**Background**

A graduate robotics class studies how vehicles cross broken ground. It needs a small radio-controlled six-wheel rover with rocker-bogie suspension, which folds up to be carried and stored between sessions. Students will drive it over dry sand, gravel and loose stones, and will service it themselves.

**Goals**

- Carry a 0.5 kg instrument on a flat area of at least 100 × 90 mm.
- Keep all six wheels on the ground while any one of them stands on a 50 mm stone.
- Drive at 0.1 m/s or more on level ground, and turn on the spot.
- Run for 1 h at 18 W from an 11.1 V pack, which is what the lab's charger takes.
- Fold by hand, without tools, to half the driving length.

**Constraints**

- Quantity: one rover a year.
- Size ready to drive: at most 650 mm long and 480 mm wide, to pass the gate of the test bed.
- Mass: at most 5 kg without the instrument, so that one person can carry it.
- The suspension's end stops bear 3 N·m at the rocker.
- Each folding joint stays locked against 5 N·m of handling load, both ready to drive and stowed.
- Grit must stay out of drives and bearings.
- A button on the rover cuts power to the wheels, while the radio stays alive.
- The maker is a university workshop that builds single prototypes. There is no budget of time for moulds or dies, and students assemble the rover with hand tools.

---

## What the ground asks of it

At the limits of the brief the rover weighs 5.5 kg with its instrument, or 54 N. I use two load cases:

- **Driving:** 27 N a side.
- **Mishap:** the whole 54 N on one tyre, even at its edge.

A 50 mm stone sets the wheel at 100 mm, since a smaller wheel would meet the stone's top above its own axle.

## Layout

| Choice | Taken | Rejected, and why |
|---|---|---|
| Steering | skid, six driven wheels | steered corner wheels: four more motors and pivots |
| Body levelling | see-saw bar and two links | bevel differential: needs two turning half-shafts and a gearbox, where the bar allows one fixed axle |
| Motors | inside the drums | inboard of them: the drum would start 66 mm from the leg's inner face, not 28, making the rover 493 mm wide |
| Links | aluminium slot profile | welded tube: needs a jig for one rover, and cannot be adjusted |
| Stowing | one fold in each long arm | two folds: deck and bar alone are 322 mm long, so half length stays out of reach |

The bogie pivot lies 163 mm behind the rocker axis. The lone axle lies 220 mm along the long arm and 30 mm under it. On level ground the wheelbase is 470 mm and the length 570 mm.

The lone wheel carries 27 × 162.5 / 358 = 12.3 N, taking the weight at the rocker axis. Each bogie wheel carries about 7.4 N. I accept this uneven share.

## Keeping six wheels down

- **Bogie wheel on a 50 mm stone:** the bogie tilts asin(50/225) = 13°, and with the middle wheel raised the rocker pitches about 4° the other way. The bogie's stops allow 30° each way.
- **Lone wheel on the stone:** its side pitches about 8°. The bar gives half of that to the body, so the rocker turns about 4° against it, of 25° allowed.

A bogie would tip past its dead centre at atan(112.5/118) = 43.6°. Stopped at 30°, it falls back.

Each rocker and bogie stop is a 5 mm dowel in a curved slot of 14 mm radius. At 3 N·m it bears 214 N. Over 9 mm of engagement that is 4.8 MPa on the printed slot, whose round ends bed the pin. A bogie's stop sees more in the mishap case: 54 N on the raised wheel, 156 mm from the pivot, makes 8.4 N·m, or 13 MPa. That is to be tested. The dowel itself bends with 600 N × 7 mm, or 340 MPa, which the soft ISO 2338 pin may not bear: a hardened ISO 8734 one has to replace it.

## One axle through the body

Both rockers turn on one fixed 8 mm steel axle. Each side bends it with 27 N × 130 mm = 3.5 N·m, or 70 MPa. In the mishap case, at the tyre's outer edge, it is 54 N × 165 mm = 8.9 N·m, or about 180 MPa, which hardened 420 steel bears. In driving the two sides balance inside the axle, while separate stubs would put that moment into the 3 mm deck.

The differential bar hangs behind the deck on the same bearing block as the bogies. It lies 19 mm above its pivot, which keeps the links far from their dead points.

## Wheel drive

| | Needed | Given |
|---|---|---|
| Torque, lone wheel skidding at a grip of 0.7 | 0.7 × 12.3 N × 0.05 m = 0.43 N·m | 0.5 rated, 0.6 at the current limit |
| Speed | 0.1 m/s | 165°/s on a 50 mm radius = 0.14 m/s |
| Bearing load, 54 N on the tyre's inner edge | 54 × 57.5 / 5 = 620 N | about 0.9 kN static for a 6803 |

If the wheel sat on the gearmotor's 4 mm shaft, the same load would bend it with 54 × 38 = 2,050 N·mm, or 330 MPa. So two 6803 bearings in a metal nose carry the wheel, and the shaft gives torque only.

A hard polyurethane belt lies between two rims of the drum. A fixed shield closes the drum with a 2.5 mm gap. It stops gravel; sand is left to the bearings' seals, so the 6803s are of the 2RS kind, as are the rockers' 688s.

## A fold that the load shuts

The hinge lies under the long arm, so the wheel's load presses the arms' end faces together. An index plunger drops into one of two holes in a sector, straight or at 112°.

At 5 N·m its 4 mm pin bears 5 / 0.0158 = 316 N, which is 25 MPa in shear. The sector is keyed into the arm's slot, which spares its screws that moment.

The seam lies 86 mm from the rocker axis. The sector then clears the knuckle's mouth by 0.5 mm, so the seam cannot move further in.

## Pieces and how they are made

With one rover a year, everything starts from stock, sheet or a printer.

| Family | Material | Process | What it asks of the shape |
|---|---|---|---|
| Beams and arms | 6063-T6 profile | sawn, drilled | square ends, cross holes |
| Differential bar | 6063-T6 tube | sawn, drilled | holes from two sides |
| Legs, lone mounts, knuckles, end blocks, switch bridge, card combs | ABS | printed; knuckles bored, end blocks drilled | metal inserts or slot nuts for threads |
| Wheels | ASA | printed, reamed, drilled | outer face flat on the bed |
| Hubs, motor plates, noses, bushes, posts, spacers | 6061-T6 | turned | seats cut in one chucking |
| Bearing blocks, axle supports, bar hub, lock parts | 6061-T6 | milled | outline and bores from one side |
| Axle, pins | 420 stainless | turned; axle also hardened and ground | round bodies |
| Deck, hub crosses | 6061-T6 sheet | laser-cut | flat |
| Shields, top plate | ABS sheet | laser-cut | flat |
| Battery case | PETG | printed | upright walls |
| Boards | FR4 | etched, assembled | plug-in cards |

The profile's section modulus is about 1,100 mm³. In the mishap case 54 N at 175 mm bends the long arm at the knuckle's mouth with 9.5 N·m, only 9 MPa. The slots decide the choice, because they take most of the links' fastenings and some of the wiring.

Bought parts include gearmotors, bearings, treads, hinges, plungers, rod ends, gussets, collars, battery and switches.

## Power and wiring

Six motors at 0.43 A draw 2.6 A, behind a 4 A fuse. The pack holds 11.1 V × 2.5 Ah = 27.8 Wh. If a fifth stays in it, 22.2 Wh can be used, or 1.2 h at 18 W; a 2 Ah pack would give 17.8 Wh, just short of the hour. The stop switch cuts the motor rail only, and the controller and radio are fed ahead of it.

Each motor has one AWG22 pair with a plug at both ends. The pairs pass a grommet in the deck, cross to the rocker under its boss, and hang in slack loops at the bogie pivot and fold. Those for the bogie wheels run on in the beam's slot and the leg's groove.

## Assembly and service

1. Fit axle, supports and differential to the deck, then boards, switches and battery.
2. Build six drive cartridges, and screw them into legs and lone mounts.
3. Build bogies and rockers. Slide each sector until its plunger finds both holes, then tighten it.
4. Slide the rockers onto the axle, fit the collars, join the links and plug in the harnesses; the motor leads get their card-end housings once they are through the grommets.

With drum and nose off and the set screw loosened, the hub and its bearings draw off the motor's shaft together.

The top plate slopes 4.5° on level ground, so a loose instrument could slide off on stones. Two 100 × 20 mm strips of self-adhesive hook-and-loop tape hold it, with the loops on the plate and the hooks under the instrument. Even if the plate stood upright, 5 N on 4,000 mm² would be 1.25 kPa, where such tape bears tens of kPa. A strap through the plate would press on the battery, which lies only 2 mm beneath.

## Check against the brief

| Target | Verdict |
|---|---|
| 0.5 kg on 100 × 90 mm | met: this area fits between the top plate's screw heads, and hook-and-loop tape along its two long edges holds the instrument |
| Six wheels down on a 50 mm stone | met by geometry; climbing onto it is to be tested |
| 0.1 m/s | met: 0.14 m/s unloaded, and 0.14 × (1 − 0.35 / 1.3) = 0.10 m/s at 0.35 N·m a wheel, a push of 42 N that level ground doesn't ask |
| Turn on the spot | to be tested; torque suffices at a grip of 0.7 |
| 1 h at 18 W, 11.1 V | met by nominal capacity: 27.8 × 0.8 / 18 = 1.2 h with a fifth left in the pack; the run is to be tested |
| Fold by hand | met: a knob on each side, pulled against 5 to 12 N, frees the fold |
| Half length stowed | **missed**: about 365 mm, or 64% (next step) |
| 650 × 480 mm | met: 570 × 417 mm over the wheel screws |
| 5 kg | estimated at 3.9 kg; to be weighed |
| Rocker stops, 3 N·m | stresses are low; to be tested |
| Fold lock, 5 N·m | pin stress is low; the unkeyed bracket's screws have to be worked out, and the whole joint is to be tested in both positions |
| Grit | to be tested; the barrels are open behind the motors and need covers, which aren't in the model yet |
| Stop button, radio alive | met: it breaks only the motors' 2.6 A, and is rated for 10 A |
| One a year, no moulds or dies | met: every made piece is cut, machined, printed or etched |
| Assembly with hand tools | not shown: clinch nuts, bearings, bushes and dowels are pressed in, and with what has to be worked out |

Weak spots that stay open:

- In the mishap case the lone wheel twists the fold with 54 N × 125 mm = 6.8 N·m, across a hinge 24 mm wide. Its leaves and screws have to be worked out for this, then tested.
- The printed barrels are bent across their layers. The worst place is the lone mount's plug window, at about 5 MPa. The hole's edge may see three times that, so the wall there must grow unless a printed sample bears it.
- On very grippy ground, above about 0.8 by estimate, a spin turn may rear a bogie to its stop. If the turning test shows this, the bogie pivots must come lower.
- With the stop switch open, only the gears hold the rover on a slope. The buyer has to name the slope; if they give way on it, a relay must short the motors.
- The motors have no encoders, so distance is not measured; the brief doesn't ask for it.

## Next step

**Stowed length:** ask the buyer whether 365 mm will do. If not, deck and bar must lose at least 322 − 285 = 37 mm, and how the bogies then fold in has to be worked out. The model that follows doesn't have this change, and its release waits for the answer.

design.py (build123d, millimetres) builds the pieces and their assembly, and ends with product, the parts list, where each made piece names the folder of its shop programs. Its other words: bodies: what moves as one, the first standing still; joins: how the copies of a body hold; joints: a tree, each at 0 in the pose drawn; stops: copies that meet at the end of a range; loops: pins that close a linkage; rolls: how it runs on the floor; order: each copy with the way it comes from, and how far; show: about six seconds of the product at work; along: threaded on before the wire is fixed; carries: the load of its use; yearly: how many are made in a year; spec: the ratings, loads, sizes and flows of such a product; drives: what moves each axis; tools: tool points with their payload; harnesses: wires and cables with their ends, holds and runs, cut to length. Part 1 of 2:

FILE: design.py
"""Folding six-wheel rocker-bogie rover: slot-profile links, a gearmotor in each drum wheel, a see-saw differential bar."""
import math
from collections import defaultdict

from build123d import *


# ---------------------------------------------------------------- sizes
# Linkage
SHORT, LONG, BEND = 163, 220, 16  # rocker axis to bogie pivot, and along the long arm to the lone axle; the arms' bend from a straight line
LONE_DROP = 30  # lone axle under the long arm's centre line
BOGIE_BASE, LEG = 225, 72  # axle to axle; beam's underside to axle
ROCKER_Y, BOGIE_Y = 80, 120  # middle planes of the links
ROCKER_SWING, BOGIE_SWING = 25, 30  # each way from level ground; a bogie stops well short of its dead centre, and so falls back
SEAM = 86  # rocker axis to the fold
LEAD = 0.5  # lead-in chamfers
RACE = 0.32  # the inner ring's share of a ball bearing's section
TIGHT_IN_METAL, TIGHT_IN_PLASTIC, TIGHT_JOURNAL, SLIP_GROUND, SLIP_TURNED = 0.02, 0.06, 0.01, 0.01, 0.02  # bearing seats and the shafts in them
RING_PLAY = 0.1  # of a snap ring in its groove

BAR_TILT, FAR_BOGIE_TILT = 21.5, 5

# Holes for ISO metric screws and their inserts
CLEAR_M3, CLEAR_M4, COUNTERBORE_M4 = 3.4, 4.5, 8
INSERT_M3, INSERT_M4, CLINCH_HOLE = 4, 5.6, 4.2  # the inserts' knurls are 4.6 and 6.3 across
WASHER_M4, WASHER_M6, WIDE_WASHER_M6, WASHER_T = (4.3, 12), (6.4, 12), (6.4, 18), 1.6  # DIN 7349, ISO 7089, ISO 7093

# Slot profile, 25 series with a 6 mm slot
PROFILE, SLOT, LIP, SLOT_ROOM, CORE, CORE_HOLE = 25, 6, 1.6, 12.4, 8.4, 4.2
FACE = PROFILE / 2
CORNER_VOID, CORNER_VOID_AT = 3.6, 9.4
BEAM, BEAM_MARK = BOGIE_BASE + PROFILE, 2.5  # a cross hole marks the middle, for setting the bearing block

# Wheel drive; z runs outward from the leg's inner face
WHEEL_D, WHEEL_EDGE_D, WHEEL_W, WHEEL_MOUTH, WHEEL_DISC, WHEEL_Z = 100, 92, 70, 87, 2.6, 28
TREAD_T, TREAD_RIM = 1, 2  # hard polyurethane, bonded between two rims: with a grip of about 0.7 it climbs rock and still skids in a turn
DRUM_EDGE_D, RIM_D = WHEEL_EDGE_D - 2 * TREAD_T, WHEEL_EDGE_D + 2 * LEAD
DISH_D, DISH_H = 54, 3  # the disc thickens toward the hub
CROSS_W, CROSS_T, CROSS_HOLE = 6.4, 1.5, 3
CROWN = (WHEEL_D - WHEEL_EDGE_D) / 2
CROWN_R = ((WHEEL_W / 2) ** 2 + CROWN**2) / (2 * CROWN)
MOTOR_D, MOTOR_L, MOTOR_FACE, MOTOR_BORE = 25, 56, 66, 25.4
MOTOR_HOLES, MOTOR_BOSS, SHAFT_D, SHAFT_FLAT, SHAFT_L = 17, 7, 4, 1.5, 12  # face of a 25 mm gearmotor
MOTOR_SOCKET_H, FINGER_WINDOW = 6.2, 18  # the motor's JST XH socket, and the way to it through a lone mount
MOTOR_SOCKET_Z = MOTOR_FACE - MOTOR_L - MOTOR_SOCKET_H / 2
BOSS_D, BARREL_D, BARREL_RIM, GROOVE_W, GROOVE_DEPTH = 44, 32, 9, 7, 8
SHIELD_GAP = 2.5  # the drum's mouth gives under load, and still runs clear of the dust shield
SHIELD_D, SHIELD_T, SHIELD_Z, SHIELD_SHOULDER = WHEEL_MOUTH - 2 * SHIELD_GAP, 1, WHEEL_Z + 1, 47
# Motor plate, bearing nose and hub; z from the motor's face
PLATE_PILOT_D, PLATE_PILOT, PLATE_FLANGE, PLATE_FLOOR, PLATE_BORE = 28, 1.5, 3.5, 3, 23.4
NOSE_FLANGE, NOSE_D, NOSE_L, NOSE_LIP, NOSE_PCD, NOSE_PLAY = 5.5, 29, 23.3, 23, 36, 0.1
WHEEL_BEARING, BEARINGS_Z = (17, 26, 5), 12  # a pair of 6803 keeps the wheel's load and moment off the gearbox
BEARINGS_END = BEARINGS_Z + 2 * WHEEL_BEARING[2]
HUB_RING = (16.4, 19.9, 1.2)  # snap ring: inside, outside, thickness
HUB_START, HUB_NECK_D, HUB_SHOULDER_D, HUB_FLANGE_Z, HUB_D, HUB_PILOT_D, HUB_PILOT, HUB_PCD = 5.2, 16.9, 19.5, 23.5, 22, 8, 2, 15
HUB_JOURNAL_D, PLATE_SPIGOT_D = WHEEL_BEARING[0] + TIGHT_JOURNAL, WHEEL_BEARING[1] - 2 * SLIP_TURNED
HUB_FACE = WHEEL_Z + WHEEL_W - WHEEL_DISC - MOTOR_FACE
HUB_REAMED, HUB_DRILL, HUB_TAPPED, SET_SCREW_Z, KEY_HOLE = 15, 3.8, 6, 8, 4
HUB_WEB = (17, 22)  # between the shaft's bore and the open centre hole; it keeps dust out
BARREL_END = MOTOR_FACE + PLATE_PILOT
GUSSET, GUSSET_W, GUSSET_WALL, GUSSET_HOLE = 34, 22, 4, 20
PAD_L, PAD_T, PAD_HOLES = 52, 4, (29, 44)  # lone mount's foot
LONE_CLOCK = 60  # turns the lone motor's socket toward the rocker

# Bearing blocks and pivots
BLOCK_BASE, BLOCK_FOOT, BLOCK_W, BLOCK_T, BLOCK_AXIS, BLOCK_TOP, BLOCK_FILLET, BLOCK_HOLES = 62, 7.5, 30, 20, 21, 13.5, 4.5, 50
BLOCK_SEAT = 3.3  # metal under the screw heads
PIVOT_BEARING, PIVOT_FLANGE = (8, 19, 6), (22, 1.5)  # F698
BLOCK_BORE = PIVOT_BEARING[1] - TIGHT_IN_METAL
BEARING_OUT = BLOCK_T / 2 + PIVOT_FLANGE[1]
SPACER_D, SPACER_BORE, SPACER_L = 10.5, 8.2, 2 * (BEARING_OUT - PIVOT_BEARING[2])
PIN_D, PIN_HEAD_D, PIN_HEAD, PIN_RELIEF_D, PIN_RELIEF, PIN_THREAD = 8 - SLIP_TURNED, 11, 3, 4.6, 2, 6
PIN_SHORT, PIN_END = 0.5, 10  # the shank ends inside what the pin clamps, and the thread beyond it
DRIVER_SLOT_W, DRIVER_SLOT_DEPTH = 1.5, 1.5
STOP_D, STOP_L, STOP_R, STOP_OUT, STOP_SLOT, STOP_LOBE = 5, 20, 14, 10, 5.5, 11  # a dowel in a curved slot, whose round ends bed it
STOP_HOLE, STOP_FOOT = STOP_D - TIGHT_IN_METAL, BEARING_OUT + STOP_OUT - STOP_L
BUSH_HOLE, BUSH_D, BUSH_SEAT, BUSH_NOSE = 14, 13.85, 11, 1  # pressed right through the short arm, so that no print carries the bogie
BUSH_SPIGOT_D, BUSH_L = BUSH_SEAT + 2 * TIGHT_IN_METAL, BOGIE_Y - BEARING_OUT - ROCKER_Y + FACE
PIVOT_GRIP = 2 * BEARING_OUT + BUSH_L
SUPPORT_T, SUPPORT_Y, SUPPORT_BASE, SUPPORT_W, SUPPORT_TOP, SUPPORT_HOLES = 10, 40.5, 46, 18, 10, 36

# Rocker
SLEEVE_H, SLEEVE_W, SOCKET = 32, 33, 25.3
SLEEVE_WALL = (SLEEVE_W - PROFILE) / 2
KNUCKLE_ARM, KNUCKLE_CORE, KNUCKLE_L, KNUCKLE_FLAT, KNUCKLE_HOLES = 45, 14, 50, 14, (22, 37)
ROCKER_BEARING, ROCKER_BEARING_SPAN = (8, 16, 5), 40  # 688
KNUCKLE_SEAT = ROCKER_BEARING[1] - TIGHT_IN_PLASTIC
END_TAIL, END_ARM, END_SCREW, END_BOSS_D, END_BOSS = 12, 27, 20, 22, 11
END_TOP = SLEEVE_W / 2 + END_BOSS
AXLE_D, COLLAR_D, COLLAR_W, COLLAR_SCREW = 8, 16, 9, 5
AXLE_L = 2 * ROCKER_Y + SLEEVE_W + 2 * COLLAR_W
DIMPLE_D, DIMPLE_DEPTH, DIMPLE_Y = 3.2, 2, ROCKER_Y + SLEEVE_W / 2 + COLLAR_SCREW  # the collars' screws stand in the axle

# Fold; x runs from the seam toward the lone wheel
HINGE_LEAF, HINGE_W, HINGE_T, HINGE_D, HINGE_HOLES = 32, 24, 1.5, 5, (10, 25)
HINGE_DROP = FACE + HINGE_D / 2
SEAM_SCREW, LOCK_SCREW = 20, 34  # each side of the seam: right through the arm, and into a slot nut on its inner face, the latter
PAD_SCREWS = [LONG - SEAM - x for x in PAD_HOLES]
LOCK_X, LOCK_HOLE, LOCK_GAP = -5, 4.1, 0.5  # a plunger on the folding arm drops into a sector on the inner arm, straight and stowed
SECTOR_W, SECTOR_TAIL_W, SECTOR_T, SECTOR_FOOT, SECTOR_FILLET = 9, 13, 3, 1.6, 5  # the foot spans the room under the slot's lips
KEY_X, KEY_W, KEY_H, KEY_LEAD = (-28, -1), SLOT - 0.1, 2, 0.4  # the sector's key in the inner arm's slot takes the lock's moment off its screws
BRACKET_W, BRACKET_T, BRACKET_NOSE, BRACKET_HEAD = 14, 6, 16.5, 29
BRACKET_FOOT = SECTOR_FOOT + SECTOR_T + LOCK_GAP
BRACKET_H = BRACKET_FOOT + BRACKET_T
PLUNGER_THREAD, PLUNGER_PIN, PLUNGER_STROKE, PLUNGER_L, PLUNGER_KNOB = 8, 4, 5, 10, 14

# Differential
DIFF_BLOCK_X, DIFF_DROP = -184, 20
BAR_L, BAR_H, BAR_T, BAR_WALL, BAR_RISE = 202, 25, 15, 1.5, 19  # it lies above its pivot, which keeps the links far from their dead points
BAR_HUB_W, BAR_HUB_H, BAR_HUB_D, BAR_HUB_T, BAR_HUB_HOLES = 26, 18, 16, 11, 16
BAR_X = DIFF_BLOCK_X - BEARING_OUT - BAR_HUB_T - BAR_T / 2
BAR_GRIP = 2 * BEARING_OUT + BAR_HUB_T
BALL_D, BALL_W, BALL_NECK, EYE_D, EYE_W, ROD_END_D, ROD_END_L, ROD_END_THREAD, LINK_ROD = 10, 12, 5.6, 14, 4, 7, 20, 11, 30  # M4 ball links
POST_D, POST_L, POST_BEVEL, POST_HOLE, POST_SPIGOT_D, POST_SPIGOT = 9, 15, 1.2, 7, 6.95, BAR_T - BAR_WALL
BAR_POST = (95, 24)  # beside and above the bar's pivot
DROP_BACK, DROP_DOWN, DROP_OUT, DROP_TIP_D, DROP_RIB = 18, 45, 5, 14, 6  # the end block's arm for the link, from the bogie pivot
BALL_OUT = POST_L + BALL_W / 2

# Body
DECK_X0, DECK_X1, DECK_W, DECK_T = -160, 100, 110, 3
DECK_TOP = BLOCK_AXIS + DECK_T
LEAD_WINDOW = (-14, 0, 14, 30)  # x, y, length, width
EDGING_T, EDGING_LIP = 0.8, 1.5
WINDOWS = ((-162, 0, 18, 30), (-101, 0.5, 88, 59), (-37, 0, 14, 46), LEAD_WINDOW, (24, 0, 44, 64), (72, 0, 36, 80))
GROMMET_AT, GROMMET_HOLE = (-38, 46), 8
CASE_L, CASE_H, CASE_WALL, CASE_FLOOR, CASE_HOLES, LID_T = 125, 15, 2, 2, (113, 98), 2
CASE_X = DECK_X1 - CASE_L / 2
CASE_SEAMS, CASE_SEAM_W, CASE_SEAM_DEPTH, CASE_VENT_Z = 92, 1.2, 0.6, 9
CASE_VENTS, CASE_PORT = ((5.5, 10, 2), (40, 7, 2), (49, 7, 2)), (59, 5)  # in both side walls: x, length, height; x, diameter
BATTERY, BATTERY_X, FOAM_T = (100, 78, 11), 47, 3  # the foam is squeezed by a third
TAPE_L, TAPE_W, TAPE_T, TAPE_Y = 100, 20, 1.5, 35  # two strips hold the instrument, along the edges of its 100 x 90 mm
BRIDGE_X, BRIDGE_W, BRIDGE_L, BRIDGE_H, BRIDGE_WALL, BRIDGE_HOLES, SWITCH_Y = -37, 20, 56, 18, 3, 66, 12
SWITCH_CUTOUT, BUTTON_D = (19, 12.7), 12
BOARD_X, BOARD_L, BOARD_W, BOARD_T, BOARD_LIFT, BOARD_HOLE = -104, 108, 84, 1.6, 3, 3.2
BOARD_TOP = DECK_TOP + BOARD_LIFT + BOARD_T
CARD_L, CARD_H, CARD_LIFT, CARD_PITCH = 63.5, 20, 1, 24
CARD_XS = [-30 + k * CARD_PITCH for k in range(4)]  # back faces, on the main board
COMB_Y, COMB_W, COMB_FOOT, COMB_WALL, COMB_SLOT, COMB_PLAY, COMB_HOLES = 35.5, 11, 3, 2.5, 9, 0.3, (-17, 31)
HEADER_PINS, HEADER_PITCH, HEADER_PIN, HEADER_ROW, HEADER_HOLE, HEADER_SOCKET = 8, 2.54, 0.64, 6.5, 1, 3.5  # 0.1 inch header
HEADER_OFF = BOARD_T + HEADER_PITCH / 2
BATTERY_PLUG, SWITCH_PLUG, MOTOR_PLUG_Z = (-16.5, 20), (32, 20.75), 15  # sockets under the main board and on the cards
VOLTS, STALL_AMPS, LIMIT_AMPS = 11.1, 0.9, 0.43
MOUNT_W, MOUNT_H = 12.5, 3.5  # tie mounts
DECK_TIE, SHORT_ARM_TIES, BEAM_TIES, BEAM_DABS = -50.5, (-62, -105), (8, 46), (-22, -92, 92)
BRACKET_TIE, BRACKET_TIE_SLOPE, FOLDING_ARM_TIE = 20, 45, 88  # from the seam

X, Y, Z = Vector(1, 0, 0), Vector(0, 1, 0), Vector(0, 0, 1)
CUT = Mode.SUBTRACT


# ---------------------------------------------------------------- features
def sin(degrees):
    return math.sin(math.radians(degrees))


def cos(degrees):
    return math.cos(math.radians(degrees))


def rod(d, z0, z1, mode=Mode.ADD):
    with Locations((0, 0, (z0 + z1) / 2)):
        Cylinder(d / 2, abs(z1 - z0), mode=mode)


def bore(d, z0, z1):
    rod(d, z0, z1, CUT)


def brick(x0, x1, y0, y1, z0, z1, mode=Mode.ADD):
    with Locations(((x0 + x1) / 2, (y0 + y1) / 2, (z0 + z1) / 2)):
        Box(abs(x1 - x0), abs(y1 - y0), abs(z1 - z0), mode=mode)


def aim(point, z=Z, x=None):
    """A place at point whose z axis points the given way."""
    return Location(Plane(point, x_dir=x or (Y if abs(z.X) > 0.9 else X), z_dir=z))


def rims(part, *circles):
    """The round edges of the given (diameter, z)."""
    return [e for e in part.edges().filter_by(GeomType.CIRCLE) for d, z in circles if abs(2 * e.radius - d) < 1e-3 and abs(e.arc_center.Z - z) < 1e-3]


def hexagon(flats, z):
    with BuildSketch(Plane.XY.offset(z)) as sketch:
        RegularPolygon(flats / 2, 6, major_radius=False)
    return sketch.sketch


def profile_section():
    web = 1  # the slots' flanks lie this far above the diagonals
    half = [(SLOT / 2, FACE), (SLOT / 2, FACE - LIP), (SLOT_ROOM / 2, FACE - LIP), (SLOT_ROOM / 2, SLOT_ROOM / 2 + web), (CORE / 2 - web, CORE / 2)]
    with BuildSketch(Plane.YZ) as section:
        RectangleRounded(PROFILE, PROFILE, 1.5)
        with PolarLocations(0, 4):
            Polygon(*reversed(half), *[(-u, v) for u, v in half], align=None, mode=CUT)
        with GridLocations(2 * CORNER_VOID_AT, 2 * CORNER_VOID_AT, 2, 2):
            RectangleRounded(CORNER_VOID, CORNER_VOID, 0.6, mode=CUT)
        Circle(CORE_HOLE / 2, mode=CUT)
    return section.sketch


def tee_outline(base, width, top):
    """A T-shaped block about its bore, foot toward -y."""
    with BuildSketch() as tee:
        with Locations((0, -BLOCK_AXIS)):
            Rectangle(base, BLOCK_FOOT, align=(Align.CENTER, Align.MIN))
            Rectangle(width, BLOCK_AXIS + top, align=(Align.CENTER, Align.MIN))
        fillet([v for v in tee.vertices().group_by(Axis.Y)[1] if abs(v.X) < base / 2 - 1], BLOCK_FILLET)
        chamfer(tee.vertices().group_by(Axis.Y)[-1], 1)
    return tee.sketch


def socket(floor, mouth, z0):
    """Room for a profile's end along x, with a lead-in."""
    brick(floor, mouth + 1, -SOCKET / 2, SOCKET / 2, z0, z0 + SOCKET, CUT)
    with Locations(Pos(mouth - LEAD / 2, 0, z0 + SOCKET / 2) * Rot(0, 0, 90)):
        Wedge(SOCKET + 2 * LEAD, LEAD, SOCKET + 2 * LEAD, LEAD, LEAD, SOCKET + LEAD, SOCKET + LEAD, mode=CUT)


def curved_slot(radius, start, sweep, width, z=0):
    with BuildSketch(Plane.XY.offset(z)) as slot:
        with BuildLine(mode=Mode.PRIVATE):
            arc = CenterArc((0, 0), radius, start, sweep)
        SlotArc(arc, width)
    return slot.sketch


def stop_track(z0, z1, middle, swing):
    """A lobe beside a boss, and in it the slot in which a stop pin swings each way from middle."""
    half = swing - math.degrees((STOP_SLOT - STOP_D) / 2 / STOP_R)
    extrude(curved_slot(STOP_R, middle - half, 2 * half, STOP_LOBE, z0), z1 - z0, dir=Z)
    extrude(curved_slot(STOP_R, middle - half, 2 * half, STOP_SLOT, z1), STOP_OUT, dir=-Z, mode=CUT)


def cross_holes(xs, way=Y, d=CLEAR_M4):
    """Through a profile's core: a screw whose tip stands in one cannot slip along the slot."""
    with Locations(*[aim((x, 0, 0), way) for x in xs]):
        bore(d, -FACE, FACE)


def motor_barrel(clock=0):
    """The tube that carries a gearmotor into its wheel, with a seat for the dust shield and a rim for the bearing nose."""
    flare = 8
    rod(BARREL_D, 0, BARREL_END)
    with Locations((0, 0, SHIELD_Z - 1 - flare / 2)):
        Cone(BARREL_D / 2, SHIELD_SHOULDER / 2, flare)
    rod(SHIELD_SHOULDER, SHIELD_Z - 1, SHIELD_Z)
    rod(BOSS_D, SHIELD_Z, SHIELD_Z + SHIELD_T)
    with Locations((0, 0, SHIELD_Z + SHIELD_T + 0.3)):
        Cone(BOSS_D / 2, BOSS_D / 2 - LEAD, 0.6)
    with Locations((0, 0, BARREL_END - BARREL_RIM - flare / 2)):
        Cone(BARREL_D / 2, BOSS_D / 2, flare)
    rod(BOSS_D, BARREL_END - BARREL_RIM, BARREL_END)
    bore(MOTOR_BORE, 0, BARREL_END)
    with Locations((0, 0, BARREL_END)):
        CounterSinkHole(PLATE_PILOT_D / 2 + 0.15, PLATE_PILOT_D / 2 + 0.45, PLATE_PILOT + 0.5, 90)
    with PolarLocations(NOSE_PCD / 2, 3, 90 + clock):
        bore(INSERT_M3, BARREL_END - 8, BARREL_END)


# ---------------------------------------------------------------- made pieces: wheel drive
def make_wheel():
    edge, mouth, floor, hub = DRUM_EDGE_D / 2, WHEEL_MOUTH / 2, WHEEL_W - WHEEL_DISC, HUB_D / 2 + 0.3
    with BuildPart() as wheel:
        with BuildSketch(Plane.XZ):
            with BuildLine():
                RadiusArc((edge, WHEEL_W), (edge, 0), CROWN_R)
                Polyline((edge, 0), (mouth, 0), (mouth, WHEEL_DISC))
                RadiusArc((mouth, floor), (mouth, WHEEL_DISC), CROWN_R)
                Polyline((mouth, floor), (DISH_D / 2, floor), (hub + 1, floor - DISH_H), (hub, floor - DISH_H), (hub, floor), (0, floor), (0, WHEEL_W), (edge, WHEEL_W))
            make_face()
            with Locations((mouth, 0), (mouth, WHEEL_W - TREAD_RIM)):
                Rectangle(RIM_D / 2 - mouth, TREAD_RIM, align=Align.MIN)
        revolve(axis=Axis.Z)
        chamfer(rims(wheel, (RIM_D, 0), (RIM_D, WHEEL_W)), LEAD)
        chamfer(rims(wheel, (RIM_D, TREAD_RIM)), 0.9)
        bore(HUB_PILOT_D, 0, WHEEL_W)
        with PolarLocations(HUB_PCD / 2, 4, 45):
            bore(CLEAR_M3, 0, WHEEL_W)
    return wheel.part


def make_hub():
    end, pilot, groove = HUB_FACE + HUB_PILOT, HUB_PILOT_D - 0.1, BEARINGS_Z - HUB_RING[2] - RING_PLAY
    with BuildPart() as hub:
        rod(HUB_NECK_D, HUB_START, groove)
        rod(HUB_RING[0], groove, BEARINGS_Z)
        rod(HUB_JOURNAL_D, BEARINGS_Z, BEARINGS_END)
        rod(HUB_SHOULDER_D, BEARINGS_END, HUB_FLANGE_Z)
        rod(HUB_D, HUB_FLANGE_Z, HUB_FACE)
        rod(pilot, HUB_FACE, end)
        bore(HUB_DRILL, HUB_START, HUB_WEB[0])
        bore(CROSS_HOLE, HUB_WEB[1], end)
        bore(SHAFT_D, HUB_START, HUB_REAMED)
        chamfer(rims(hub, (HUB_NECK_D, HUB_START), (HUB_D, HUB_FLANGE_Z), (HUB_D, HUB_FACE), (pilot, end)), LEAD)
        chamfer(rims(hub, (SHAFT_D, HUB_START)), 0.3)
        with PolarLocations(HUB_PCD / 2, 4, 45):
            bore(3, HUB_FACE - HUB_TAPPED, HUB_FACE)
        with Locations(aim((0, 0, SET_SCREW_Z), -Y)):
            bore(3, 0, HUB_NECK_D)
    return hub.part


def make_motor_plate():
    """Its spigot centres the bearing nose and backs the bearings; with the nose off, the spindle draws off the motor's shaft."""
    with BuildPart() as plate:
        rod(PLATE_PILOT_D, 0, PLATE_PILOT)
        rod(BOSS_D, PLATE_PILOT, PLATE_FLANGE)
        rod(PLATE_SPIGOT_D, PLATE_FLANGE, BEARINGS_Z)
        bore(MOTOR_BOSS, 0, PLATE_FLOOR)
        bore(PLATE_BORE, PLATE_FLOOR, BEARINGS_Z)
        chamfer(rims(plate, (PLATE_PILOT_D, 0), (PLATE_SPIGOT_D, BEARINGS_Z)), LEAD)
        with PolarLocations(MOTOR_HOLES / 2, 2):
            bore(CLEAR_M3, 0, PLATE_FLOOR)
        with PolarLocations(NOSE_PCD / 2, 3, 90):
            bore(CLEAR_M3, 0, PLATE_FLANGE)
        with Locations(aim((0, 0, SET_SCREW_Z), -Y)):
            bore(KEY_HOLE, 0, PLATE_SPIGOT_D)
    return plate.part


def make_bearing_nose():
    seat = WHEEL_BEARING[1]
    with BuildPart() as nose:
        rod(BOSS_D, PLATE_FLANGE, NOSE_FLANGE)
        rod(NOSE_D, NOSE_FLANGE, NOSE_L)
        bore(NOSE_LIP, PLATE_FLANGE, NOSE_L)
        bore(seat, PLATE_FLANGE, BEARINGS_END + NOSE_PLAY)
        chamfer(rims(nose, (NOSE_D, NOSE_L), (seat, PLATE_FLANGE)), LEAD)
        with PolarLocations(NOSE_PCD / 2, 3, 90):
            bore(CLEAR_M3, PLATE_FLANGE, NOSE_FLANGE)
    return nose.part


def make_dust_shield():
    with BuildPart() as shield:
        with BuildSketch():
            Circle(SHIELD_D / 2)
            Circle(BOSS_D / 2 + 0.2, mode=CUT)
        extrude(amount=SHIELD_T)
    return shield.part


def make_hub_cross():
    with BuildPart() as cross:
        with BuildSketch() as outline:
            for angle in (45, 135):
                SlotCenterToCenter(HUB_PCD, CROSS_W, rotation=angle)
            fillet(outline.vertices().sort_by_distance((0, 0, 0))[:4], 0.5)
            with PolarLocations(HUB_PCD / 2, 4, 45):
                Circle(CLEAR_M3 / 2, mode=CUT)
            Circle(CROSS_HOLE / 2, mode=CUT)
        extrude(amount=CROSS_T)
    return cross.part


def make_leg():
    with BuildPart() as leg:
        with BuildSketch() as outline:
            Circle(BOSS_D / 2)
            Rectangle(PROFILE, LEG, align=(Align.CENTER, Align.MIN))
            fillet(outline.vertices().filter_by_position(Axis.Y, 1, BOSS_D), 25)
        extrude(amount=PROFILE)
        motor_barrel()
        with GridLocations(PROFILE - 8, 0, 2, 1):  # keys in the beam's slot
            brick(-4, 4, LEG, LEG + 1.4, FACE - SLOT / 2 + 0.15, FACE + SLOT / 2 - 0.15)
        chamfer(leg.faces().group_by(Axis.Y)[-1].edges(), LEAD)
        brick(-GROOVE_W / 2, GROOVE_W / 2, 0, LEG - 12, 0, GROOVE_DEPTH, CUT)
        with Locations(aim((0, LEG, FACE), Y)):
            bore(INSERT_M4, -10, 0)
        with Locations(aim((FACE, LEG - GUSSET_HOLE, FACE), X), aim((-FACE, LEG - GUSSET_HOLE, FACE), -X)):
            bore(INSERT_M4, -10, 0)
    return leg.part


def make_right_lone_mount():
    inner, top = ROCKER_Y - BOGIE_Y, LONE_DROP - FACE
    with BuildPart() as mount:
        with BuildSketch(Plane.XY.offset(inner)):
            Circle(BOSS_D / 2)
            Polygon((0, top), (-PAD_L, top), (-PAD_L, top - PAD_T - 2), (-BOSS_D / 4, -top), align=None)
        extrude(amount=PROFILE)
        rod(BARREL_D, inner, 0)
        motor_barrel(LONE_CLOCK)
        brick(-PAD_L, BOSS_D, top, BOSS_D, inner, inner + PROFILE, CUT)
        brick(-18, -2, top, top + 1.4, inner + FACE - SLOT / 2 + 0.15, inner + FACE + SLOT / 2 - 0.15)  # key in the arm's slot
        bore(MOTOR_BORE, inner, 0)
        with Locations(Rot(0, 0, LONE_CLOCK) * aim((0, 0, MOTOR_SOCKET_Z), Y)):
            bore(FINGER_WINDOW, 0, BARREL_D)
        with Locations(*[aim((-x, top, inner + FACE), -Y) for x in PAD_HOLES]):
            bore(CLEAR_M4, 0, PAD_T)
            bore(WASHER_M4[1] + 0.5, PAD_T, BOSS_D)
    return mount.part


def make_left_lone_mount():
    right = make_right_lone_mount()
    with BuildPart() as mount:
        mirror(right, about=Plane.YZ)
    return mount.part


# ---------------------------------------------------------------- made pieces: links and pivots
def make_bogie_beam():
    with BuildPart() as beam:
        extrude(profile_section(), BEAM / 2, both=True)
        with GridLocations(BOGIE_BASE, 0, 2, 1):  # the legs' screws
            bore(CLEAR_M4, -FACE, FACE)
            bore(COUNTERBORE_M4, CORE / 2, FACE)
        with Locations(aim((0, 0, 0), Y)):
            bore(BEAM_MARK, -FACE, FACE)
    return beam.part


def make_short_arm():
    """About the bogie pivot."""
    with BuildPart() as arm:
        extrude(profile_section(), SHORT - KNUCKLE_CORE, dir=X)
        extrude(profile_section(), END_TAIL, dir=-X)
        cross_holes([SHORT - x for x in KNUCKLE_HOLES])
        cross_holes([0], d=BUSH_SEAT)
    return arm.part


def make_inner_arm():
    with BuildPart() as arm:
        extrude(profile_section(), SEAM - KNUCKLE_CORE, dir=-X)
        cross_holes([-SEAM_SCREW, *[x - SEAM for x in KNUCKLE_HOLES]])
    return arm.part


def make_folding_arm():
    with BuildPart() as arm:
        extrude(profile_section(), LONG - SEAM, dir=X)
        cross_holes([SEAM_SCREW])
        cross_holes(PAD_SCREWS, Z)
    return arm.part


def sector_outline():
    with BuildSketch() as flat:
        with Locations((0, -HINGE_DROP)):
            add(curved_slot(LOCK_R, LOCK_START - STOWED, STOWED, SECTOR_W))
        with Locations(((LOCK_X - LOCK_SCREW) / 2, 0)):
            SlotCenterToCenter(LOCK_SCREW + LOCK_X, SECTOR_TAIL_W)
        fillet(flat.vertices().sort_by_distance((LOCK_X + SECTOR_W, 0, 0))[:2], SECTOR_FILLET)
    return flat.sketch


def make_lock_sector():
    """The right side's. z runs outward from the arm's inner face, on which its foot stands."""
    back = -SECTOR_FOOT - SECTOR_T
    with BuildPart() as sector:
        with BuildSketch(Plane.XY.offset(back)):
            add(sector_outline())
        extrude(amount=SECTOR_T)
        with BuildSketch():
            add(sector_outline())
            split(bisect_by=Plane.YZ.offset(KEY_X[1]), keep=Keep.BOTTOM)
        extrude(amount=-SECTOR_FOOT)
        brick(*KEY_X, -KEY_W / 2, KEY_W / 2, 0, KEY_H)
        chamfer(sector.edges().filter_by(Axis.X).group_by(Axis.Z)[-1], KEY_LEAD)
        with Locations(*LOCK_HOLES):
            bore(LOCK_HOLE, back, KEY_H)
        for x, d in ((SEAM_SCREW, 4), (LOCK_SCREW, CLEAR_M4)):
            with Locations((-x, 0)):
                bore(d, back, KEY_H)
    return sector.part


def make_left_lock_sector():
    right = make_lock_sector()
    with BuildPart() as sector:
        mirror(right, about=Plane.XZ)
    return sector.part


def bracket_outline(start):
    end = LOCK_SCREW + BRACKET_W / 2
    with BuildSketch() as flat, Locations(((start + end) / 2, 0)):
        SlotOverall(end - start, BRACKET_W)
    return flat.sketch


def make_lock_bracket():
    """Its foot stands on the folding arm, and its head holds the plunger over the sector."""
    with BuildPart() as bracket:
        with BuildSketch(Plane.XY.offset(BRACKET_FOOT)):
            add(bracket_outline(LOCK_X - BRACKET_W / 2))
            split(bisect_by=Plane.YZ.offset(BRACKET_HEAD), keep=Keep.BOTTOM)
        extrude(amount=BRACKET_T)
        extrude(bracket_outline(BRACKET_NOSE), BRACKET_FOOT)
        for x, d in ((LOCK_X, PLUNGER_THREAD), (SEAM_SCREW, 4), (LOCK_SCREW, CLEAR_M4)):
            with Locations((x, 0)):
                bore(d, 0, BRACKET_H)
    return bracket.part


def make_knuckle():
    """z runs inward from the outer face; the two sockets slope alike."""
    seat, width = KNUCKLE_SEAT, ROCKER_BEARING[2]
    arms = (-BEND / 2, 180 + BEND / 2)
    with BuildPart() as knuckle:
        with BuildSketch():
            Circle(SLEEVE_H / 2)
            for angle in arms:
                Rectangle(KNUCKLE_ARM, SLEEVE_H, rotation=angle, align=(Align.MIN, Align.CENTER))
        extrude(amount=SLEEVE_W)
        rod(SLEEVE_H - 1, SLEEVE_W, KNUCKLE_L)
        stop_track(SLEEVE_W, KNUCKLE_L, 90, ROCKER_SWING)
        for angle in arms:
            with Locations(Rot(0, 0, angle)):
                socket(KNUCKLE_CORE, KNUCKLE_ARM, SLEEVE_W - SLEEVE_WALL - SOCKET)
                with Locations(*[(x, 0) for x in KNUCKLE_HOLES]):
                    bore(CLEAR_M4, SLEEVE_W / 2, SLEEVE_W)
        brick(-FACE, FACE, -SLEEVE_H, -KNUCKLE_FLAT, SLEEVE_W, KNUCKLE_L, CUT)  # flat for a tie mount
        bore(ROCKER_BEARING[1] - 2, 0, KNUCKLE_L)
        bore(seat, 0, width)
        bore(seat, ROCKER_BEARING_SPAN - width, KNUCKLE_L)
        chamfer(rims(knuckle, (seat, 0), (seat, KNUCKLE_L)), 0.3)
    return knuckle.part


def make_right_end_block():
    """A sleeve on the short arm's end, with the bogie's stops and the arm for the differential's link. About the bogie pivot; z runs outward."""
    half, under, front = SLEEVE_W / 2, -SLEEVE_H / 2, POST_SPIGOT - DROP_BACK
    with BuildPart() as block:
        brick(-END_TAIL, END_ARM, under, -under, -half, half)
        rod(END_BOSS_D, half, END_TOP)
        stop_track(half - SLEEVE_WALL, END_TOP, -90 - LEVEL, BOGIE_SWING)
        with BuildSketch(Plane.YZ.offset(-DROP_BACK)):
            Polygon((-FACE - LEAD, -half), (-FACE - LEAD, half), (under, half), (-DROP_DOWN, DROP_OUT + DROP_TIP_D / 2), (-DROP_DOWN, DROP_OUT - DROP_TIP_D / 2), (under, -half), align=None)
            with Locations((-DROP_DOWN, DROP_OUT)):
                Circle(DROP_TIP_D / 2)
        extrude(amount=POST_SPIGOT)
        with BuildSketch(Plane.XY.offset(DROP_OUT)):
            Polygon((front, under), (front, DROP_TIP_D / 2 - DROP_DOWN), (END_TAIL, under), align=None)
        extrude(amount=DROP_RIB / 2, both=True)
        socket(-END_TAIL, END_ARM, -SOCKET / 2)
        with Locations((END_SCREW, 0)):
            bore(CLEAR_M4, 0, half)
        bore(BUSH_HOLE, 0, END_TOP)
        bore(WIDE_WASHER_M6[1] + 1, -half, 0)
        with Locations(aim((-DROP_BACK, -DROP_DOWN, DROP_OUT), X)):
            bore(POST_HOLE, 0, POST_SPIGOT)
    return block.part


def make_left_end_block():
    right = make_right_end_block()
    with BuildPart() as block:
        mirror(right, about=Plane.XZ)
    return block.part


def make_pivot_bush():
    with BuildPart() as bush:
        rod(BUSH_SPIGOT_D, 0, PROFILE)
        rod(BUSH_D, PROFILE, BUSH_L - BUSH_NOSE)
        rod(SPACER_D, BUSH_L - BUSH_NOSE, BUSH_L)
        chamfer(rims(bush, (BUSH_SPIGOT_D, 0), (BUSH_D, PROFILE)), 0.3)
        bore(PIVOT_BEARING[0], 0, BUSH_L)
    return bush.part


def make_bearing_block():
    seat = BLOCK_BORE
    with BuildPart() as block:
        extrude(tee_outline(BLOCK_BASE, BLOCK_W, BLOCK_TOP), BLOCK_T / 2, both=True)
        Hole(seat / 2)
        chamfer(rims(block, (seat, BLOCK_T / 2), (seat, -BLOCK_T / 2)), 0.3)
        with Locations((0, -STOP_R)):
            bore(STOP_D - 0.2, 0, BLOCK_T)
            bore(STOP_HOLE, STOP_FOOT, BLOCK_T)
        with Locations(aim((0, -BLOCK_AXIS, 0), Y)), GridLocations(BLOCK_HOLES, 0, 2, 1):
            bore(CLEAR_M4, 0, BLOCK_FOOT)
            bore(COUNTERBORE_M4, BLOCK_SEAT, BLOCK_FOOT)
    return block.part


SUPPORT_STOP = (STOP_R * sin(BEND / 2), -STOP_R * cos(BEND / 2))


def make_axle_support():
    with BuildPart() as support:
        extrude(tee_outline(SUPPORT_BASE, SUPPORT_W, SUPPORT_TOP), SUPPORT_T / 2, both=True)
        Hole(AXLE_D / 2)
        chamfer(rims(support, (AXLE_D, SUPPORT_T / 2), (AXLE_D, -SUPPORT_T / 2)), 0.3)
        with Locations(SUPPORT_STOP):
            Hole(STOP_HOLE / 2)
        with Locations(aim((0, 0, 0), Y)):
            bore(4, 0, SUPPORT_TOP)
            with GridLocations(SUPPORT_HOLES, 0, 2, 1):
                bore(3, -BLOCK_AXIS, BLOCK_FOOT - BLOCK_AXIS)
    return support.part


def make_axle():
    with BuildPart() as axle:
        Cylinder((AXLE_D - SLIP_GROUND) / 2, AXLE_L)
        chamfer(axle.edges().filter_by(GeomType.CIRCLE), LEAD)
        with Locations(*[aim((0, 0, k * DIMPLE_Y), Y) for k in (-1, 1)]):
            bore(DIMPLE_D, AXLE_D / 2 - DIMPLE_DEPTH, AXLE_D)
    return axle.part


def make_pivot_pin(grip=PIVOT_GRIP):
    shank, length = grip - PIN_SHORT, grip + PIN_END
    with BuildPart() as pin:
        rod(PIN_HEAD_D, 0, PIN_HEAD)
        rod(PIN_D, -shank, 0)
        rod(PIN_RELIEF_D, -shank - PIN_RELIEF, -shank)
        rod(PIN_THREAD, -length, -shank - PIN_RELIEF)
        chamfer(rims(pin, (PIN_HEAD_D, PIN_HEAD), (PIN_D, -shank), (PIN_THREAD, -length)), LEAD)
        with Locations((0, 0, -length)):  # centre hole
            Cone(1.25, 0, 2.15, align=(Align.CENTER, Align.CENTER, Align.MIN), mode=CUT)
        with Locations((0, 0, PIN_HEAD)):
            Box(2 * PIN_HEAD_D, DRIVER_SLOT_W, 2 * DRIVER_SLOT_DEPTH, mode=CUT)
    return pin.part


def make_bar_pin():
    return make_pivot_pin(BAR_GRIP)


def make_spacer():
    with BuildPart() as spacer:
        rod(SPACER_D, 0, SPACER_L)
        bore(SPACER_BORE, 0, SPACER_L)
    return spacer.part


# ---------------------------------------------------------------- made pieces: differential
BAR_POSTS = [(k * BAR_POST[0], BAR_POST[1] - BAR_RISE) for k in (-1, 1)]
BAR_SCREWS = [(k * BAR_HUB_HOLES / 2, 0) for k in (-1, 1)]


def make_differential_bar():
    with BuildPart() as bar:
        with BuildSketch(Plane.YZ):
            RectangleRounded(BAR_H, BAR_T, 0.5)
            Rectangle(BAR_H - 2 * BAR_WALL, BAR_T - 2 * BAR_WALL, mode=CUT)
        extrude(amount=BAR_L / 2, both=True)
        with Locations(*BAR_SCREWS):  # the hub's screws pass the back wall and clamp the front one
            Hole(CLEAR_M4 / 2)
            bore(COUNTERBORE_M4, -BAR_T, 0)
        with Locations(*BAR_POSTS):  # each post passes the front wall and is screwed to the back one
            Hole(CLEAR_M4 / 2)
            bore(POST_HOLE, 0, BAR_T)
    return bar.part


def bar_hub_outline():
    top, side, nose = BAR_RISE + BAR_HUB_H / 2, BAR_HUB_W / 2, BAR_HUB_D / 2
    with BuildSketch() as flat:
        Polygon((nose, -nose), (side, top - BAR_HUB_H), (side, top), (-side, top), (-side, top - BAR_HUB_H), (-nose, -nose), align=None)
        fillet(flat.vertices(), 5)
    return flat.sketch


def make_bar_hub():
    """z = 0 lies on the bar; its nose bears on the bearing's inner ring."""
    with BuildPart() as hub:
        extrude(bar_hub_outline(), BAR_HUB_T - BUSH_NOSE)
        rod(SPACER_D, 0, BAR_HUB_T)
        bore(PIVOT_BEARING[0], 0, BAR_HUB_T)
        with Locations((0, BAR_RISE)), Locations(*BAR_SCREWS):
            bore(4, 0, BAR_HUB_T)
    return hub.part


def make_ball_post():
    """z = 0 is its shoulder; it is tapped M4 from both ends."""
    with BuildPart() as post:
        rod(POST_SPIGOT_D, -POST_SPIGOT, 0)
        rod(POST_D, 0, POST_L)
        chamfer(rims(post, (POST_SPIGOT_D, -POST_SPIGOT)), 0.3)
        chamfer(rims(post, (POST_D, POST_L)), POST_BEVEL)
        bore(4, -POST_SPIGOT, POST_L)
    return post.part


# ---------------------------------------------------------------- made pieces: body
BOARD_SCREWS = [(x, s * COMB_Y) for s in (-1, 1) for x in COMB_HOLES]
CASE_SCREWS = [(CASE_X + k * CASE_HOLES[0] / 2, s * CASE_HOLES[1] / 2) for s in (-1, 1) for k in (-1, 1)]
BRIDGE_SCREWS = [(BRIDGE_X, s * BRIDGE_HOLES / 2) for s in (-1, 1)]
CLINCH_NUTS = [(BOARD_X + x, y) for x, y in BOARD_SCREWS] + CASE_SCREWS + BRIDGE_SCREWS
SUPPORT_SCREWS = [(k * SUPPORT_HOLES / 2, s * SUPPORT_Y) for s in (-1, 1) for k in (-1, 1)]


def deck_outline():
    with BuildSketch() as flat:
        with Locations((DECK_X1, 0)):
            Rectangle(DECK_X1 - DECK_X0, DECK_W, align=(Align.MAX, Align.CENTER))
            Rectangle(DECK_X1 - DIFF_BLOCK_X + BLOCK_T / 2, BLOCK_BASE + 2, align=(Align.MAX, Align.CENTER))
        for x, y, length, width in WINDOWS:
            with Locations((x, y)):
                Rectangle(length, width, mode=CUT)
        fillet(flat.vertices(), 3)
        with Locations((GROMMET_AT[0], 0)), GridLocations(0, 2 * GROMMET_AT[1], 1, 2):
            Circle(GROMMET_HOLE / 2, mode=CUT)
        with Locations((DIFF_BLOCK_X, 0)), GridLocations(0, BLOCK_HOLES, 1, 2):
            Circle(CLEAR_M4 / 2, mode=CUT)
    return flat.sketch


def make_deck():
    with BuildPart() as deck:
        extrude(deck_outline(), DECK_T)
        with Locations(*CLINCH_NUTS):
            bore(CLINCH_HOLE, 0, DECK_T)
        with Locations(*SUPPORT_SCREWS):
            bore(CLEAR_M3, 0, DECK_T)
    return deck.part


def make_battery_case():
    length, width, _ = BATTERY
    with BuildPart() as case:
        with BuildSketch():
            RectangleRounded(CASE_L, DECK_W, 3)
            RectangleRounded(CASE_L - 2 * CASE_WALL, DECK_W - 2 * CASE_WALL, 1, mode=CUT)
            with GridLocations(*CASE_HOLES, 2, 2):
                RectangleRounded(9, 9, 0.5)
            for x, inward in ((-length / 2 - 1.5, 8), (-length / 5, 0), (length / 4, 0)):  # ribs round the battery
                tip, root = width / 2 + 0.3 - inward, DECK_W / 2 - 1
                with Locations((BATTERY_X - CASE_X + x, 0)), GridLocations(0, tip + root, 1, 2):
                    Rectangle(CASE_WALL, root - tip)
        extrude(amount=CASE_H)
        with BuildSketch():
            RectangleRounded(CASE_L, DECK_W, 3)
            with Locations((LEAD_WINDOW[0] - CASE_X, 0)):
                RectangleRounded(*[size + 2 * EDGING_LIP + 0.6 for size in LEAD_WINDOW[2:]], 3, mode=CUT)
            with Locations(*[(x - CASE_X, y) for x, y in SUPPORT_SCREWS]):  # room for the heads
                Circle(3.3, mode=CUT)
        extrude(amount=CASE_FLOOR)
        with GridLocations(CASE_SEAMS, DECK_W, 2, 2):
            Box(CASE_SEAM_W, 2 * CASE_SEAM_DEPTH, 2 * CASE_H, mode=CUT)
        with BuildSketch(*[Plane.XZ.offset(s * (DECK_W - CASE_WALL) / 2) for s in (-1, 1)]):
            for x, *size in CASE_VENTS:
                with Locations((x - CASE_X, CASE_VENT_Z)):
                    Rectangle(*size)
            with Locations((CASE_PORT[0] - CASE_X, CASE_VENT_Z)):
                Circle(CASE_PORT[1] / 2)
        extrude(amount=CASE_WALL / 2, both=True, mode=CUT)
        with Locations((0, 0, CASE_H)), GridLocations(*CASE_HOLES, 2, 2):
            Hole(CLEAR_M3 / 2)
    return case.part


def make_top_plate():
    with BuildPart() as plate:
        with BuildSketch():
            RectangleRounded(CASE_L, DECK_W, 3)
            with GridLocations(*CASE_HOLES, 2, 2):
                Circle(CLEAR_M3 / 2, mode=CUT)
        extrude(amount=LID_T)
    return plate.part


def make_switch_bridge():
    half, side = BRIDGE_W / 2, BRIDGE_L / 2
    with BuildPart() as bridge:
        brick(-half, half, -side, side, 0, BRIDGE_H)
        brick(-half, half, -BRIDGE_HOLES / 2 - 5, BRIDGE_HOLES / 2 + 5, 0, BRIDGE_WALL)
        brick(-half, half, BRIDGE_WALL - side, side - BRIDGE_WALL, 0, BRIDGE_H - BRIDGE_WALL, CUT)
        fillet(bridge.edges().filter_by(Axis.X).group_by(Axis.Z)[-1], 2)
        with GridLocations(0, BRIDGE_HOLES, 1, 2):
            bore(CLEAR_M3, 0, BRIDGE_WALL)
        with Locations((0, -SWITCH_Y)):
            bore(BUTTON_D + 0.3, 0, BRIDGE_H)
        with Locations((0, SWITCH_Y, BRIDGE_H)):
            Box(SWITCH_CUTOUT[1] + 0.3, SWITCH_CUTOUT[0] + 0.3, BRIDGE_H, mode=CUT)
    return bridge.part


def make_card_comb():
    """Steadies the cards' ends and keeps them in their sockets; it is slotted on both sides, and so serves left and right."""
    half, top, back, front = COMB_W / 2, CARD_LIFT + CARD_H + COMB_PLAY, -COMB_PLAY - COMB_WALL, BOARD_T + COMB_PLAY + COMB_WALL
    with BuildPart() as comb:
        brick(CARD_XS[0] + back, CARD_XS[-1] + front, -half, half, 0, COMB_FOOT)
        with Locations(*[(x, 0) for x in CARD_XS]):
            brick(back, front, -half, half, 0, COMB_SLOT)
            brick(back, -COMB_PLAY, -half, half, 0, top)
            brick(back, front, -half, half, top, top + 1.6)
            with GridLocations(0, 2 * COMB_Y, 1, 2):
                brick(-COMB_PLAY, BOARD_T + COMB_PLAY, -CARD_L / 2 - COMB_PLAY, CARD_L / 2 + COMB_PLAY, 0, COMB_SLOT, CUT)
        with Locations(*[(x, 0) for x in COMB_HOLES]):
            bore(CLEAR_M3, 0, COMB_FOOT)
    return comb.part


def make_main_board():
    with BuildPart() as board:
        with BuildSketch():
            Rectangle(BOARD_L, BOARD_W)
            with Locations(*BOARD_SCREWS):
                Circle(BOARD_HOLE / 2, mode=CUT)
            with Locations(*[(x + HEADER_OFF, 0) for x in CARD_XS]), GridLocations(0, HEADER_PITCH, 1, HEADER_PINS):
                Circle(HEADER_HOLE / 2, mode=CUT)
        extrude(amount=BOARD_T)
    return board.part


def make_driver_card():
    with BuildPart() as card:
        with BuildSketch():
            Rectangle(CARD_L, CARD_H, align=(Align.CENTER, Align.MIN))
            with Locations((0, HEADER_ROW)), GridLocations(HEADER_PITCH, 0, HEADER_PINS, 1):
                Circle(HEADER_HOLE / 2, mode=CUT)
        extrude(amount=BOARD_T)
    return card.part


def make_radio_card():
    return make_driver_card()


# ---------------------------------------------------------------- bought pieces
def make_cap_screw(d, length):
    head, key = {3: (5.5, 2.5), 4: (7, 3)}[d]
    with BuildPart() as screw:
        rod(head, 0, d)
        rod(d, -length, 0)
        chamfer(rims(screw, (head, d), (d, -length)), d / 10)
        extrude(hexagon(key, d), -d / 2, mode=CUT)
    return screw.part


def make_button_screw(d, length):
    head, high, key = 1.9 * d, 0.55 * d, {3: 2, 4: 2.5}[d]
    with BuildPart() as screw:
        with BuildSketch(Plane.XZ):
            with BuildLine():
                line = Polyline((0.42 * d, high), (0, high), (0, -length), (d / 2, -length), (d / 2, 0), (head / 2, 0), (head / 2, 0.3))
                RadiusArc(line @ 0, line @ 1, d)
            make_face()
        revolve(axis=Axis.Z)
        extrude(hexagon(key, high), -0.35 * d, mode=CUT)
    return screw.part


def make_set_screw(d, length):
    with BuildPart() as screw:
        rod(d, -length, 0)
        chamfer(rims(screw, (d, -length)), 0.12 * d)
        extrude(hexagon(d / 2, 0), -2, mode=CUT)
    return screw.part


def make_nut(d, flats, high, collar=0):
    with BuildPart() as nut:
        extrude(hexagon(flats, 0), high)
        if collar:
            rod(0.9 * flats, high, collar)
        Hole(d / 2)
    return nut.part


def make_ring(inside, outside, z0, z1):
    """Washers, inserts, stand-offs and the rings of plain ball bearings."""
    with BuildPart() as ring:
        rod(outside, z0, z1)
        bore(inside, z0, z1)
    return ring.part


def make_inner_ring(bearing, z=0):
    inside, outside, width = bearing
    return make_ring(inside, inside + RACE * (outside - inside), z, z + width)


def make_outer_ring(bearing):
    inside, outside, width = bearing
    return make_ring(inside + RACE * (outside - inside) + 0.1, outside, 0, width)


def make_flanged_ring():
    (_, outside, width), (flange_d, flange) = PIVOT_BEARING, PIVOT_FLANGE
    with BuildPart() as ring:
        rod(outside, -width, 0)
        rod(flange_d, -flange, 0)
        bore(11.6, -width, 0)
        bore(16.5, -0.4, 0)
        bore(16.5, -width, 0.4 - width)
    return ring.part


def make_dowel(d, z0, z1):
    """Dowel pins and lengths of threaded rod."""
    with BuildPart() as pin:
        rod(d, z0, z1)
        chamfer(pin.edges().filter_by(GeomType.CIRCLE), d / 10)
    return pin.part


def make_snap_ring(inside, outside, thickness):
    with BuildPart() as ring:
        rod(outside, 0, thickness)
        bore(inside, 0, thickness)
        brick(0, outside, -outside / 10, outside / 10, 0, thickness, CUT)
    return ring.part


def make_tread():
    """As it sits, drawn onto the drum's crown."""
    inside, outside = DRUM_EDGE_D / 2, WHEEL_EDGE_D / 2
    with BuildPart() as tread:
        with BuildSketch(Plane.XZ):
            with BuildLine():
                for r in (inside, outside):
                    RadiusArc((r, WHEEL_W), (r, 0), CROWN_R)
                for z in (0, WHEEL_W):
                    Line((inside, z), (outside, z))
            make_face()
            with Locations((0, TREAD_RIM)):
                Rectangle(WHEEL_D, WHEEL_W - 2 * TREAD_RIM, align=Align.MIN, mode=Mode.INTERSECT)
        revolve(axis=Axis.Z)
    return tread.part


def make_clinch_nut():
    with BuildPart() as nut:
        rod(6.3, 0, 1.5)
        rod(CLINCH_HOLE, -0.9, 0)
        bore(3, -0.9, 1.5)
    return nut.part


def make_slot_nut():
    """z = 0 is the profile's face."""
    with BuildPart() as nut:
        brick(-5, 5, -5, 5, -LIP - 3.2, -LIP)
        brick(-5, 5, -SLOT / 2 + 0.1, SLOT / 2 - 0.1, -LIP, -0.6)
        bore(4, -6, 0)
    return nut.part

def make_gusset():
    """Its two faces lie along +x and +y from the corner."""
    with BuildPart() as gusset:
        with BuildSketch():
            Polygon((0, 0), (GUSSET, 0), (GUSSET, GUSSET_WALL - 1), (GUSSET_WALL - 1, GUSSET), (0, GUSSET), align=None)
        extrude(amount=GUSSET_W / 2, both=True)
        brick(GUSSET_WALL, GUSSET, GUSSET_WALL, GUSSET, 2 - GUSSET_W / 2, GUSSET_W / 2 - 2, CUT)
        with Locations(aim((GUSSET_HOLE, 0, 0), Y), aim((0, GUSSET_HOLE, 0), X)):
            bore(CLEAR_M4, 0, GUSSET_WALL)
    return gusset.part


def make_hinge_leaf(way):
    """About the hinge pin, which lies along y and belongs to the leaf toward -x."""
    r, middle = HINGE_D / 2, HINGE_W / 4
    with BuildPart() as leaf:
        brick(0, way * HINGE_LEAF, -HINGE_W / 2, HINGE_W / 2, r - HINGE_T, r)
        with Locations(*[(way * x, 0) for x in HINGE_HOLES]):
            bore(CLEAR_M4, 0, r)
        with Locations(aim((0, 0, 0), Y)):
            rod(HINGE_D, -HINGE_W / 2, HINGE_W / 2)
            if way < 0:
                bore(HINGE_D + 0.4, -middle - 0.1, middle + 0.1)
                rod(2.5, -HINGE_W / 2, HINGE_W / 2)
            else:
                bore(HINGE_D + 0.4, middle, HINGE_W)
                bore(HINGE_D + 0.4, -HINGE_W, -middle)
                bore(2.6, -middle, middle)
    return leaf.part


def make_collar():
    with BuildPart() as collar:
        rod(SPACER_D, 0, 1)
        rod(COLLAR_D, 1, COLLAR_W)
        bore(AXLE_D, 0, COLLAR_W)
        chamfer(rims(collar, (COLLAR_D, COLLAR_W)), LEAD)
        with Locations(aim((0, 0, COLLAR_SCREW), X)):
            bore(3, 0, COLLAR_D)
    return collar.part


def make_plunger_body():
    """z = 0 is its shoulder."""
    with BuildPart() as body:
        rod(PLUNGER_THREAD, -BRACKET_T, PLUNGER_L)
        extrude(hexagon(10, 0), 4)
        bore(PLUNGER_PIN + 0.04, -BRACKET_T, PLUNGER_L)
        bore(6, 0, PLUNGER_STROKE + 2)
    return body.part


def make_plunger_pin():
    tip, top = -BRACKET_T - PLUNGER_STROKE, PLUNGER_L + 10
    with BuildPart() as pin:
        rod(PLUNGER_PIN - 0.03, tip, PLUNGER_L)
        rod(5.8, 0, 2)
        rod(PLUNGER_THREAD, PLUNGER_L, top)
        rod(PLUNGER_KNOB, top - 5, top)
        chamfer(rims(pin, (PLUNGER_PIN - 0.03, tip)), LEAD)
        fillet(rims(pin, (PLUNGER_KNOB, top), (PLUNGER_KNOB, top - 5)), 1.5)
    return pin.part


def make_rod_end():
    """About its ball; the shank points along +x."""
    with BuildPart() as end:
        with BuildSketch():
            Circle(EYE_D / 2)
            Rectangle(ROD_END_L - ROD_END_THREAD, ROD_END_D - 1.5, align=(Align.MIN, Align.CENTER))
        extrude(amount=EYE_W / 2, both=True)
        Sphere(BALL_D / 2 + 0.03, mode=CUT)
        with Locations(aim((ROD_END_L, 0, 0), -X)):
            rod(ROD_END_D, 0, ROD_END_THREAD + 1)
            bore(4, 0, ROD_END_THREAD)
    return end.part


def make_ball():
    with BuildPart() as ball:
        Sphere(BALL_D / 2)
        Cylinder(BALL_NECK / 2, BALL_W)
        Hole(4.1 / 2)
    return ball.part


def make_gearmotor():
    """z = 0 is the mounting face; the socket on the end cap opens toward +y."""
    with BuildPart() as motor:
        rod(MOTOR_D, -25, 0)
        rod(MOTOR_D - 0.6, -MOTOR_L, -25)
        rod(MOTOR_BOSS - 0.05, 0, 2.5)
        bore(SHAFT_D + 0.04, -8, 2.5)
        with PolarLocations(MOTOR_HOLES / 2, 2):
            bore(3, -6.5, 0)
        brick(-3.8, 3.8, -7, 0, -MOTOR_L - MOTOR_SOCKET_H, -MOTOR_L)
    return motor.part


def make_motor_shaft():
    with BuildPart() as shaft:
        rod(SHAFT_D - 0.02, -8, SHAFT_L)
        brick(-2, 2, -SHAFT_D, -SHAFT_FLAT, 4, SHAFT_L, CUT)
    return shaft.part


def make_card_header():
    """In the card's frame: its pins pass through the card, turn, and go down into a socket on the main board."""
    pin, half, seat = HEADER_PIN / 2, HEADER_PINS * HEADER_PITCH / 2, HEADER_SOCKET - CARD_LIFT
    with BuildPart() as header:
        brick(-half, half, seat, seat + HEADER_PITCH, BOARD_T, BOARD_T + HEADER_PITCH)
        with GridLocations(HEADER_PITCH, 0, HEADER_PINS, 1):
            brick(-pin, pin, seat - 3, HEADER_ROW + pin, HEADER_OFF - pin, HEADER_OFF + pin)
            brick(-pin, pin, HEADER_ROW - pin, HEADER_ROW + pin, -1.4, HEADER_OFF)
    return header.part


def make_card_socket():
    with BuildPart() as strip:
        Box(2.4, HEADER_PINS * HEADER_PITCH + 0.4, HEADER_SOCKET, align=(Align.CENTER, Align.CENTER, Align.MIN))
        with GridLocations(0, HEADER_PITCH, 1, HEADER_PINS):
            brick(-0.15, 0.15, -0.3, 0.3, -2.8, 0)
            brick(-0.3, 0.3, -0.3, 0.3, 0.3, HEADER_SOCKET, CUT)  # the contact pinches its pin
    return strip.part


def make_battery():
    with BuildPart() as battery:
        Box(*BATTERY, align=(Align.CENTER, Align.CENTER, Align.MIN))
        fillet(battery.edges().filter_by(Axis.X), 2)
    return battery.part


def make_battery_pad():
    with BuildPart() as pad:
        brick(-40, 40, -12.5, 12.5, -FOAM_T, 0)
    return pad.part


def make_instrument_tape():
    """The loop half; the hooks are stuck under the instrument."""
    with BuildPart() as tape:
        brick(-TAPE_L / 2, TAPE_L / 2, -TAPE_W / 2, TAPE_W / 2, 0, TAPE_T)
    return tape.part


def make_main_switch():
    with BuildPart() as switch:
        Box(*SWITCH_CUTOUT, 11, align=(Align.CENTER, Align.CENTER, Align.MAX))
        brick(-10.5, 10.5, -7.5, 7.5, 0, 2)
        with GridLocations(7, 0, 2, 1):
            brick(-0.4, 0.4, -2.4, 2.4, -17.1, -11)
        with BuildSketch(Plane.XZ):
            Polygon((-8.3, 2), (8.3, 2), (8.3, 5.1), (-8.3, 3.1), align=None)
        extrude(amount=5, both=True)
    return switch.part


def make_stop_switch():
    with BuildPart() as switch:
        rod(BUTTON_D, -15, 0)
        rod(15, 0, 2)
        rod(7, 2, 5)
        rod(11, 5, 9)
        fillet(rims(switch, (11, 9)), 2)
        with GridLocations(5, 0, 2, 1):
            brick(-0.4, 0.4, -1.4, 1.4, -19, -15)
    return switch.part


def make_grommet():
    with BuildPart() as grommet:
        rod(GROMMET_HOLE, 0, DECK_T)
        rod(11, -1.5, 0)
        rod(11, DECK_T, DECK_T + 1.5)
        bore(5, -1.5, DECK_T + 1.5)
    return grommet.part


def make_edging():
    with BuildPart() as edging:
        for grow, z0, z1 in ((EDGING_LIP, -EDGING_T, 0), (0, 0, DECK_T), (EDGING_LIP, DECK_T, DECK_T + EDGING_T)):
            with BuildSketch(Plane.XY.offset(z0)):
                RectangleRounded(*[size + 2 * grow for size in LEAD_WINDOW[2:]], 3 + grow)
                RectangleRounded(*[size - 2 * EDGING_T for size in LEAD_WINDOW[2:]], 3 - EDGING_T, mode=CUT)
            extrude(amount=z1 - z0)
    return edging.part
